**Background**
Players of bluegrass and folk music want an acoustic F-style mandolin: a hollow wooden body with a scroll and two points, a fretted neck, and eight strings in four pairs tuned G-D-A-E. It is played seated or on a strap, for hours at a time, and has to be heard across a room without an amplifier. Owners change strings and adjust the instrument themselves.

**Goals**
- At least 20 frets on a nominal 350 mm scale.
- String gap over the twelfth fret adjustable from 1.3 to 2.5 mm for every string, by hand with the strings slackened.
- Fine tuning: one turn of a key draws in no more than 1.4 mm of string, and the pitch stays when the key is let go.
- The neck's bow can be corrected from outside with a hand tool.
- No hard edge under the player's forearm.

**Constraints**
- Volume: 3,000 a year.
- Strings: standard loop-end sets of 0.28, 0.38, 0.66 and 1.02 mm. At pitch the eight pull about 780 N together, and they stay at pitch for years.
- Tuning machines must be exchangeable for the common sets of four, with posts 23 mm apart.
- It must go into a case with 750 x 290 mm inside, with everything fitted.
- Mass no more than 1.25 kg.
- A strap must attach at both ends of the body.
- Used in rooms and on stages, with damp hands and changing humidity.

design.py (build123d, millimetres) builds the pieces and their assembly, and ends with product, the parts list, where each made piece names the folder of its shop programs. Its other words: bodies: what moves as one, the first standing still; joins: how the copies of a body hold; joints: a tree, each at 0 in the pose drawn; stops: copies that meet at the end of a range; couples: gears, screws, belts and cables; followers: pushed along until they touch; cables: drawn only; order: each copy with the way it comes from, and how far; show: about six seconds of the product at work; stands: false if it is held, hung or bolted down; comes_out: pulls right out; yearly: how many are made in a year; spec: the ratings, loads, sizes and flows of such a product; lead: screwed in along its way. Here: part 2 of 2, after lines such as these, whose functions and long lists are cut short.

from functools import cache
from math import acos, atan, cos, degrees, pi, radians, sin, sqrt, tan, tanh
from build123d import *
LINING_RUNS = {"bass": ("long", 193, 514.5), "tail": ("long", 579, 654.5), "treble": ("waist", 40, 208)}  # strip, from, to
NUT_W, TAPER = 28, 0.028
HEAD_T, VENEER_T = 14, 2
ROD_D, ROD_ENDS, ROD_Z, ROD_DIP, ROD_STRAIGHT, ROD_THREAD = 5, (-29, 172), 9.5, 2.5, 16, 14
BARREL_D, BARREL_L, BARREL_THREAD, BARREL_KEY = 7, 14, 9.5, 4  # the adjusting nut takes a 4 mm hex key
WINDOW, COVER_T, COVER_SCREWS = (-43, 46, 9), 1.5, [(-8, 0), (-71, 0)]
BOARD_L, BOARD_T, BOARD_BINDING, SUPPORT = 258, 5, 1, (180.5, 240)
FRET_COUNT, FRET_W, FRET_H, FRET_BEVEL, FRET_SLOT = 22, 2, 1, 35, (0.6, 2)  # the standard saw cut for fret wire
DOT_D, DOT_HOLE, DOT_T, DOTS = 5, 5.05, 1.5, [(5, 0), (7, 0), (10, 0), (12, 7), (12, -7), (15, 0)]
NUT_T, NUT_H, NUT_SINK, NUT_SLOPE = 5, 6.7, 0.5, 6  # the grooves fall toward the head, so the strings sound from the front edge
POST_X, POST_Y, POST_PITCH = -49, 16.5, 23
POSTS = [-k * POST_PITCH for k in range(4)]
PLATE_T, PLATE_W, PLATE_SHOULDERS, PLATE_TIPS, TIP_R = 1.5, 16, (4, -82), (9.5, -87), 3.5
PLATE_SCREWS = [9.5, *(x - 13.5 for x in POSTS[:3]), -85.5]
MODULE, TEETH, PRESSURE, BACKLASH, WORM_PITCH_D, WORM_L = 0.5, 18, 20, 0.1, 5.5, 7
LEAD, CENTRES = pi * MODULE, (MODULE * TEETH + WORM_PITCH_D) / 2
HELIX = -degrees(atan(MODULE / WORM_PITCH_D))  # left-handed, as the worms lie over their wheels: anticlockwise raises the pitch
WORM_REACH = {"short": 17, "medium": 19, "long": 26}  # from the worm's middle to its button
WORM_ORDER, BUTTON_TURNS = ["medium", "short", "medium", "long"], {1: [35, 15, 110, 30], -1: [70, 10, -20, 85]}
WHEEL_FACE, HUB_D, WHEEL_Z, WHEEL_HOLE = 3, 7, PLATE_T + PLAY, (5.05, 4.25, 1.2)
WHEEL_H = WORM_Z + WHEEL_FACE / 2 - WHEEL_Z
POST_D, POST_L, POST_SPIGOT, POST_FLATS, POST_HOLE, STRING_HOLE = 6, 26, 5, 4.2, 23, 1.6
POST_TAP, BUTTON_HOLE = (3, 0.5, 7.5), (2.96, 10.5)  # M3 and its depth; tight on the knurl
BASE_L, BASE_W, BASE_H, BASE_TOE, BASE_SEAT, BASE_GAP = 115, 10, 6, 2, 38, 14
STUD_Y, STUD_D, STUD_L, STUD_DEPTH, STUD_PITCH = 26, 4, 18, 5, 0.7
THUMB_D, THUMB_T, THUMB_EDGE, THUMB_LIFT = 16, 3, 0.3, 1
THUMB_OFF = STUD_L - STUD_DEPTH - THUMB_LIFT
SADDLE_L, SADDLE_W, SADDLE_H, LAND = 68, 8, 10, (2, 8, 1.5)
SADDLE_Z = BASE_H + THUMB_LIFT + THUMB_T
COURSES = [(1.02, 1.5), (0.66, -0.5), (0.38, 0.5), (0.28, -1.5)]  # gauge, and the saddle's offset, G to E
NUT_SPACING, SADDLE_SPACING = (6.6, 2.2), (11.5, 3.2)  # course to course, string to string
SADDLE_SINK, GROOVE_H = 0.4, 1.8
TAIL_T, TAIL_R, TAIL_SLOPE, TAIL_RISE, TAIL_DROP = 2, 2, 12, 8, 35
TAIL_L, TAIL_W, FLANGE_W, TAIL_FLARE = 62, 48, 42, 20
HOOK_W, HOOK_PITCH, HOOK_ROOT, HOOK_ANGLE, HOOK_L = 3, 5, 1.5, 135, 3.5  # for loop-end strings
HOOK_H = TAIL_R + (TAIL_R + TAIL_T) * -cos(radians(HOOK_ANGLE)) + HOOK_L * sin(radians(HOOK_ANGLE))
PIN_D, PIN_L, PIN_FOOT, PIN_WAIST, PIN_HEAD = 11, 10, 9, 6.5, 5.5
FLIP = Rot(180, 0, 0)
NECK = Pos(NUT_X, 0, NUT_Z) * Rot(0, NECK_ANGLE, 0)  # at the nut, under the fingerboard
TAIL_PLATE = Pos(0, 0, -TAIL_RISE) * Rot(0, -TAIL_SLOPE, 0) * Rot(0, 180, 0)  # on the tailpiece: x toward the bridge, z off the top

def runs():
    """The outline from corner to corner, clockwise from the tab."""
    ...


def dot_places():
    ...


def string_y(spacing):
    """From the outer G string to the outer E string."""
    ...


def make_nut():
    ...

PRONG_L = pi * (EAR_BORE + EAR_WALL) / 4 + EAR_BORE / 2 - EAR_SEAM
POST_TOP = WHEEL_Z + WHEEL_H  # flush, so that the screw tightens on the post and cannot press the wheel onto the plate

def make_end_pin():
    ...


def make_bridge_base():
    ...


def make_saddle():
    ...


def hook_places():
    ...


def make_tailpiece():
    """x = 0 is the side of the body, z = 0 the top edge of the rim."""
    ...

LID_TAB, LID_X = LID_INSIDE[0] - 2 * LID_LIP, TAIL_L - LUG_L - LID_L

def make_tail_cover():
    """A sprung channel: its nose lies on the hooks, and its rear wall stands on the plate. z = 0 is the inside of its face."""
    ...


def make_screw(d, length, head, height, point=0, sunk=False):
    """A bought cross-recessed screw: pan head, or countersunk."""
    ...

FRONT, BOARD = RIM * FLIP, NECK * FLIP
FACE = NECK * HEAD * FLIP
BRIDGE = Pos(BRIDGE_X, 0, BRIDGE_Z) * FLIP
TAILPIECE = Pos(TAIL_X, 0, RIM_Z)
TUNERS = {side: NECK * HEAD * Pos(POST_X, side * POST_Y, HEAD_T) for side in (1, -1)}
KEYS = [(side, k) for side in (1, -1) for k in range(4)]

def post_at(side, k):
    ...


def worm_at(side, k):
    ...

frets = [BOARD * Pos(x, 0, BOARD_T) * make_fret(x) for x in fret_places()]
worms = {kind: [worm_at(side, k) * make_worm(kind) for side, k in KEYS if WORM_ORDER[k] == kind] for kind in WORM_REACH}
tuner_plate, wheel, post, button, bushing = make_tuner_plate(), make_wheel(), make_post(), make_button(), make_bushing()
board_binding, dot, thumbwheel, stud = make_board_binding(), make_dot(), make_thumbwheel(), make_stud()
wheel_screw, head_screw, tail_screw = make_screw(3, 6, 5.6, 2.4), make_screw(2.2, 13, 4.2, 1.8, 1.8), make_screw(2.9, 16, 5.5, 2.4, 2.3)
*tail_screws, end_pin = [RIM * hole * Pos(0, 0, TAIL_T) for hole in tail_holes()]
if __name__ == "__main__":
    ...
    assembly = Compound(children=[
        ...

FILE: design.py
        *[BOARD * Location((0, side * (NUT_W - BOARD_BINDING) / 2), side * degrees(atan(TAPER))) * board_binding for side in (1, -1)],  # Fingerboard binding
        *[BOARD * Pos(x, y, BOARD_T) * dot for x, y in dot_places()],  # Dot
        frets[0],  # Fret 1-1
        frets[1],  # Fret 2-1
        frets[2],  # Fret 3-1
        frets[3],  # Fret 4-1
        frets[4],  # Fret 5-1
        frets[5],  # Fret 6-1
        frets[6],  # Fret 7-1
        frets[7],  # Fret 8-1

        frets[8],  # Fret 9-1
        frets[9],  # Fret 10-1
        frets[10],  # Fret 11-1
        frets[11],  # Fret 12-1
        frets[12],  # Fret 13-1
        frets[13],  # Fret 14-1
        frets[14],  # Fret 15-1
        frets[15],  # Fret 16-1
        frets[16],  # Fret 17-1
        frets[17],  # Fret 18-1
        frets[18],  # Fret 19-1
        frets[19],  # Fret 20-1
        frets[20],  # Fret 21-1
        frets[21],  # Fret 22-1
        BOARD * Pos(-NUT_T / 2, 0, 0) * make_nut(),  # String nut-1
        *[place * tuner_plate for place in TUNERS.values()],  # Tuner plate
        *[place * Pos(x, 0, PLATE_T) * head_screw for place in TUNERS.values() for x in PLATE_SCREWS],  # Plate screw
        *worms["short"],  # Worm short
        *worms["medium"],  # Worm medium
        *worms["long"],  # Worm long
        *[worm_at(side, k) * Location((0, 0, WORM_REACH[WORM_ORDER[k]]), BUTTON_TURNS[side][k]) * button for side, k in KEYS],  # Button
        *[post_at(*key) * Pos(0, 0, WHEEL_Z) * wheel for key in KEYS],  # Worm wheel
        *[post_at(*key) * post for key in KEYS],  # String post
        *[post_at(*key) * Pos(0, 0, WHEEL_Z + WHEEL_H) * wheel_screw for key in KEYS],  # Wheel screw
        *[post_at(*key) * Pos(0, 0, -HEAD_T - VENEER_T) * FLIP * bushing for key in KEYS],  # Bushing
        BRIDGE * make_bridge_base(),  # Bridge base-1
        *[BRIDGE * Pos(0, y, BASE_H - STUD_DEPTH + STUD_L) * stud for y in (STUD_Y, -STUD_Y)],  # Bridge stud
        *[BRIDGE * Pos(0, y, BASE_H + THUMB_LIFT) * thumbwheel for y in (STUD_Y, -STUD_Y)],  # Thumbwheel
        BRIDGE * Pos(0, 0, SADDLE_Z) * make_saddle(),  # Saddle-1
        TAILPIECE * make_tailpiece(),  # Tailpiece-1
        TAILPIECE * TAIL_PLATE * Pos(LID_X, 0, TAIL_T + HOOK_H) * make_tail_cover(),  # Tailpiece cover-1
        *[place * tail_screw for place in tail_screws],  # Tailpiece screw
        end_pin * make_end_pin(),  # End pin-1
        end_pin * Pos(0, 0, PIN_L - 0.2) * make_screw(3, 25, 6, 1.5, 3.6, sunk=True),  # End pin screw-1
    ])


def at(place, *point):
    return list((place * Pos(*point)).position)


def way(place, *direction):
    return list(Vector(at(place, *direction)) - place.position)


def copies(name, count, first=1):
    return [f"{name}-{n}" for n in range(first, first + count)]


def made(material, finish, *names, **more):
    return {name: {"folder": name.lower().replace(" ", "_"), "material": material, "finish": finish, **more} for name in names}


def glued(one, *others):
    return [[one, other, "glue"] for other in others]


def put(names, direction, travel):
    """One step for each copy."""
    return [{"put": [name], "from": direction, "travel": travel} for name in names]


def worm_name(n):
    kinds = [WORM_ORDER[k] for _, k in KEYS[:n]]
    return f"Worm {kinds[-1]}-{kinds.count(kinds[-1])}"


def string(i):
    """From its hook over saddle and nut to its post; the outer strings go to the nearest posts."""
    (gauge, offset), n = COURSES[i // 2], i + 1 if i < 4 else 12 - i
    side, lift = KEYS[n - 1][0], gauge / 2
    route = [("frame", at(TAILPIECE * TAIL_PLATE, TAIL_L + HOOK_ROOT + TAIL_R, hook_places()[i], TAIL_T + TAIL_R)),
             *[("saddle", at(BRIDGE, offset + x, string_y(SADDLE_SPACING)[i], SADDLE_Z + SADDLE_H - SADDLE_SINK + lift)) for x in (LAND[0] / 2, -LAND[0] / 2)],
             *[("frame", at(BOARD, x, string_y(NUT_SPACING)[i], NUT_H - NUT_SINK + lift + x * tan(radians(NUT_SLOPE)))) for x in (0, -NUT_T)],
             (f"post {n}", at(post_at(*KEYS[n - 1]), 0, -side * POST_D / 2, -POST_HOLE))]
    spans = [list((Vector(route[k + 1][1]) - Vector(route[k][1])).normalized()) for k in (0, 2, 4)]
    return {"d": gauge, "finish": "bronze" if i < 4 else "steel", "through": [[body, point, spans[k // 2]] for k, (body, point) in enumerate(route)]}


UP, DOWN, NUMBERED = [0, 0, 1], [0, 0, -1], list(enumerate(KEYS, 1))
OFF_BOARD, OFF_FACE, OFF_HEAD = way(BOARD, 0, 0, 1), way(FACE, 0, 0, 1), way(FACE, 0, 0, -1)
AMBER, BROWN, WHITE = "teak", "mahogany", "#f1ecd8 plastic"
FRET_NAMES = [f"Fret {n + 1}" for n in range(FRET_COUNT)]
FRETS = [f"{name}-1" for name in FRET_NAMES]
BLOCKS = ["Head block-1", "Tail block-1", "Upper point block-1", "Lower point block-1"]
LININGS = {n: [f"Lining {name}-{n}" for name in LINING_RUNS] for n in (1, 2)}
BACK_BINDING = ["Binding long-1", "Binding throat-1", "Binding point-1", "Binding waist-1", "Binding shoulder-1", "Binding tab-1"]
TOP_BINDING = ["Binding long-2", "Top binding throat-1", "Binding point-2", "Binding waist-2", "Top binding shoulder-1"]
STRING_PULL = 780

product = {
    "name": "F-style mandolin",
    "yearly": 3000,
    "stands": False,
    "pieces": {
        **made("maple", AMBER, "Back", "Neck"),
        **made("spruce", AMBER, "Top"),
        **made("spruce", "spruce", "Bass bar", "Treble bar"),
        **made("maple", BROWN, "Side long", "Side point", "Side waist", "Side shoulder", "Fingerboard support"),
        **made("maple", "maple", "Filler strip"),
        **made("maple", "black paint", "Arm pad"),
        **made("mahogany", "mahogany", "Head block", "Tail block", "Upper point block", "Lower point block", "Lining bass", "Lining tail", "Lining treble"),
        **made("rosewood", "rosewood", "Fingerboard", "Head veneer", "Bridge base", "Saddle"),
        **made("ABS", WHITE, *[f"Binding {run}" for run in runs()], "Top binding shoulder", "Top binding throat", "Fingerboard binding", "String nut"),
        **made("ABS", "black plastic", "Rod cover"),
        **made("ABS", "#e3e7f5 plastic", "Button"),
        **made("nickel silver", "nickel silver", *FRET_NAMES),
        **made("mild steel S235", "zinc steel", "Truss rod", threads=[{"male": True, "d": ROD_D, "pitch": 0.8, "from": [x, 0, ROD_Z], "to": [x + k * ROD_THREAD, 0, ROD_Z]}
                                                                      for x, k in zip(ROD_ENDS, (1, -1))]),
        **made("structural steel S355", "gold", "Tailpiece"),
        **made("brass C260", "gold", "Tuner plate", set=True),
        **made("brass C260", "gold", "Tailpiece cover", flexible=True),
        **made("free-cutting steel 11SMnPb30", "gold", "Worm short", "Worm medium", "Worm long"),
        **made("brass C360", "gold", "Bushing", "End pin"),
        **made("brass C360", "brass", "Worm wheel"),
        **made("brass C360", "gold", "String post", threads=[{"male": False, "d": 3, "pitch": 0.5, "from": [0, 0, POST_TOP], "to": [0, 0, POST_TOP - POST_TAP[2]]}]),
        **made("brass C360", "brass", "Thumbwheel", threads=[{"male": False, "d": STUD_D, "pitch": STUD_PITCH, "from": [0, 0, 0], "to": [0, 0, THUMB_T]}]),
        "Dot": {"bought": "imitation pearl inlay dot 5 x 1.5", "finish": "white plastic", "material": "acrylic", "grams": 0.05},
        "Adjusting nut": {"bought": "truss rod barrel nut M5, 7 x 14, 4 mm hex socket", "finish": "blackened steel", "material": "steel", "grams": 2.3,
                          "threads": [{"male": False, "d": ROD_D, "pitch": 0.8, "from": [0, 0, 0], "to": [0, 0, BARREL_THREAD]}]},
        "Rod nut": {"bought": "ISO4032 M5"},
        "Rod washer": {"bought": "ISO7089 M5"},
        "Bridge stud": {"bought": "ROD M4x18"},
        "Wheel screw": {"bought": "ISO7045 M3x6", "finish": "blackened steel"},
        "Plate screw": {"bought": "TAPPING 2.2x13", "finish": "gold"},
        "Cover screw": {"bought": "TAPPING 2.2x6.5", "finish": "gold"},
        "Tailpiece screw": {"bought": "TAPPING 2.9x16", "finish": "gold"},
        "End pin screw": {"bought": "WOOD 3x25", "finish": "gold"},
    },
    "bodies": {
        "frame": ["Head block-1"],
        **{f"key {n}": [worm_name(n), f"Button-{n}"] for n, _ in NUMBERED},
        **{f"post {n}": [f"String post-{n}", f"Worm wheel-{n}", f"Wheel screw-{n}"] for n, _ in NUMBERED},
        "thumbwheel 1": ["Thumbwheel-1"], "thumbwheel 2": ["Thumbwheel-2"], "saddle": ["Saddle-1"],
    },
    "joins": [
        *glued("Side long-1", "Head block-1", "Tail block-1", "Lower point block-1", "Arm pad-1", *LININGS[1][:2], *LININGS[2][:2]),
        *glued("Side waist-1", "Upper point block-1", "Lower point block-1", LININGS[1][2], LININGS[2][2]),
        *glued("Side shoulder-1", "Head block-1", "Upper point block-1"),
        *glued("Side point-1", "Lower point block-1"),
        *glued("Binding long-2", "Arm pad-1"),
        *[[f"Side {run}-1", f"Binding {run}-{n}", "glue"] for run in ("long", "point", "waist") for n in (1, 2)],
        *glued("Side shoulder-1", "Binding shoulder-1", "Top binding shoulder-1"),
        *glued("Head block-1", "Binding throat-1", "Top binding throat-1", *copies("Binding long", 2)),
        *glued("Top-1", "Bass bar-1", "Treble bar-1", *BLOCKS, *LININGS[1], *TOP_BINDING, "Fingerboard support-1"),
        *glued("Back-1", *BLOCKS, *LININGS[2], *BACK_BINDING),
        *glued("Neck-1", "Head block-1", "Back-1", "Filler strip-1", "Head veneer-1", "Fingerboard-1", "String nut-1"),
        *glued("Fingerboard-1", "Fingerboard support-1", *copies("Fingerboard binding", 2), *copies("Dot", len(DOTS))),
        *glued("Bridge base-1", *copies("Bridge stud", 2)),
        *glued("Truss rod-1", "Rod nut-1"),
        *[["Fingerboard-1", name, "press"] for name in FRETS],
        *[[worm_name(n), f"Button-{n}", "press"] for n, _ in NUMBERED],
        *[["Neck-1", name, "press"] for name in copies("Bushing", 8)],
        ["Bridge base-1", "Top-1", "rests"],  # held down by the strings instead of its weight, and can be slid to set the intonation
        ["Tailpiece cover-1", "Tailpiece-1", "snap"],
    ],

    "joints": [
        *[{"name": f"key {n}", "type": "hinge", "on": "frame", "moves": f"key {n}", "at": at(worm_at(*key), 0, 0, 0), "axis": way(worm_at(*key), 0, 0, 1)} for n, key in NUMBERED],
        *[{"name": f"post {n}", "type": "hinge", "on": "frame", "moves": f"post {n}", "at": at(post_at(*key), 0, 0, 0), "axis": OFF_HEAD} for n, key in NUMBERED],
        *[{"name": f"thumbwheel {n}", "type": "screw", "on": "frame", "moves": f"thumbwheel {n}", "at": at(BRIDGE, 0, y, BASE_H), "axis": DOWN, "pitch": STUD_PITCH,
           "range": [-360 * THUMB_LIFT / STUD_PITCH, 360 * THUMB_OFF / STUD_PITCH], "comes_out": True} for n, y in ((1, STUD_Y), (2, -STUD_Y))],
        {"name": "saddle", "type": "slide", "on": "frame", "moves": "saddle", "at": at(BRIDGE, 0, 0, SADDLE_Z), "axis": DOWN, "range": [-THUMB_LIFT, THUMB_OFF],
         "comes_out": True},  # played from -1 to 3, the rest takes it off; it also tilts a little when one wheel alone is turned
    ],
    "stops": [{"joint": f"thumbwheel {n}", "at": -360 * THUMB_LIFT / STUD_PITCH, "between": [f"Thumbwheel-{n}", "Bridge base-1"]} for n in (1, 2)],
    "couples": [{"follows": f"post {n}", "drive": f"key {n}", "ratio": -side / TEETH, "between": [f"Worm wheel-{n}", worm_name(n)]} for n, (side, _) in NUMBERED],
    "followers": [{"joint": "saddle", "between": ["Saddle-1", "Thumbwheel-1", "Thumbwheel-2"], "toward": -1}],  # the strings are its spring
    "cables": [string(i) for i in range(8)],  # bought strings, put on before the tailpiece cover; loops and turns round the posts left out
    "order": [
        {"put": ["Head block-1"]},
        *put(["Side long-1", "Tail block-1", "Lower point block-1", "Side point-1", "Side waist-1", "Upper point block-1", "Side shoulder-1"], UP, 45),
        *put(LININGS[1], DOWN, 15), *put(LININGS[2], UP, 15),
        {"group": "top", "steps": [{"put": ["Top-1"]}, *put(["Bass bar-1", "Treble bar-1"], UP, 25)]},
        *put(["@top", *TOP_BINDING], DOWN, 30),
        {"group": "rod", "steps": [{"put": ["Truss rod-1"]}, *put(["Rod washer-2", "Rod nut-1"], way(NECK, 1, 0, 0), 15)]},
        {"group": "neck", "steps": [{"put": ["Neck-1"]}, *put(["@rod", "Filler strip-1"], OFF_BOARD, 20),
                                    *put(["Rod washer-1", "Adjusting nut-1"], way(NECK, -1, 0, 0), 55), *put(["Head veneer-1"], OFF_FACE, 20)]},
        *put(["@neck"], DOWN, 70),
        *put(["Back-1", *BACK_BINDING], UP, 30),
        {"group": "board", "steps": [{"put": ["Fingerboard-1"]}, *put(copies("Fingerboard binding", 2), OFF_BOARD, 10),
                                     {"put": copies("Dot", len(DOTS)) + FRETS, "from": OFF_BOARD, "travel": 10}]},
        *put(["Fingerboard support-1", "@board", "String nut-1"], OFF_BOARD, 25),
        *put(["Arm pad-1"], [0, 1, 0], 20),
        {"put": copies("Bushing", 8), "from": OFF_FACE, "travel": 15},
        *[{"group": f"key {n}", "steps": [{"put": [worm_name(n)]}, *put([f"Button-{n}"], [0, side, 0], 15)]} for n, (side, _) in NUMBERED],
        *[{"group": f"tuner {plate}", "steps": [{"put": [f"Tuner plate-{plate}"]}, *[step for n, key in NUMBERED if key[0] == side for step in (
            {"put": [f"@key {n}"], "path": [way(FACE, PRONG_L + 2.5, 0, 0), way(FACE, 0, 0, -15)]},
            {"put": [f"Worm wheel-{n}"], "from": OFF_HEAD, "travel": 12, "lead": LEAD * TEETH / tan(radians(HELIX)), "at": at(post_at(*key), 0, 0, 0)},
            *put([f"String post-{n}"], OFF_FACE, 15), *put([f"Wheel screw-{n}"], OFF_HEAD, 12))]]} for plate, side in ((1, 1), (2, -1))],
        *put(["@tuner 1", "@tuner 2"], OFF_HEAD, 35),
        {"put": copies("Plate screw", 10), "from": OFF_HEAD, "travel": 20},
        *put(["Rod cover-1"], OFF_FACE, 15), {"put": copies("Cover screw", len(COVER_SCREWS)), "from": OFF_FACE, "travel": 15},
        *put(["Tailpiece-1", *copies("Tailpiece screw", 3), "End pin-1", "End pin screw-1"], [1, 0, 0], 75),
        {"group": "bridge", "steps": [{"put": ["Bridge base-1"]}, *put([*copies("Bridge stud", 2), *copies("Thumbwheel", 2), "Saddle-1"], DOWN, 20)]},
        *put(["@bridge"], DOWN, 25),
        *put(["Tailpiece cover-1"], way(TAIL_PLATE, -1, 0, 0), 85),
    ],
    "show": [
        {"move": {f"key {n}": 720 for n in (1, 2, 3, 4)}, "seconds": 2},
        {"move": {f"key {n}": -720 for n in (5, 6, 7, 8)}, "seconds": 2},
        {"move": {"thumbwheel 1": 1080, "thumbwheel 2": 1080}, "seconds": 2},
    ],
    "spec": {
        "grams": 1100,
        "work": [{"drive": "key 1", "by": "finger", "out": "post 1", "travel": 360 / TEETH, "newtons": STRING_PULL / 8 * POST_D / 2}],
        "loads": [{"on": "Neck-1", "newtons": STRING_PULL, "way": way(FACE, 1, 0, 0), "at": at(FACE, POST_X + POSTS[-1] / 2, 0, POST_HOLE - HEAD_T)},
                  {"on": "Saddle-1", "newtons": 240, "way": UP},
                  {"on": "String post-1", "newtons": STRING_PULL / 8, "way": way(FACE, 1, 0, 0), "at": at(post_at(*KEYS[0]), 0, 0, -POST_HOLE)},
                  {"on": "Tailpiece-1", "newtons": STRING_PULL, "way": string(3)["through"][0][2], "at": string(3)["through"][0][1]}],
    },
}
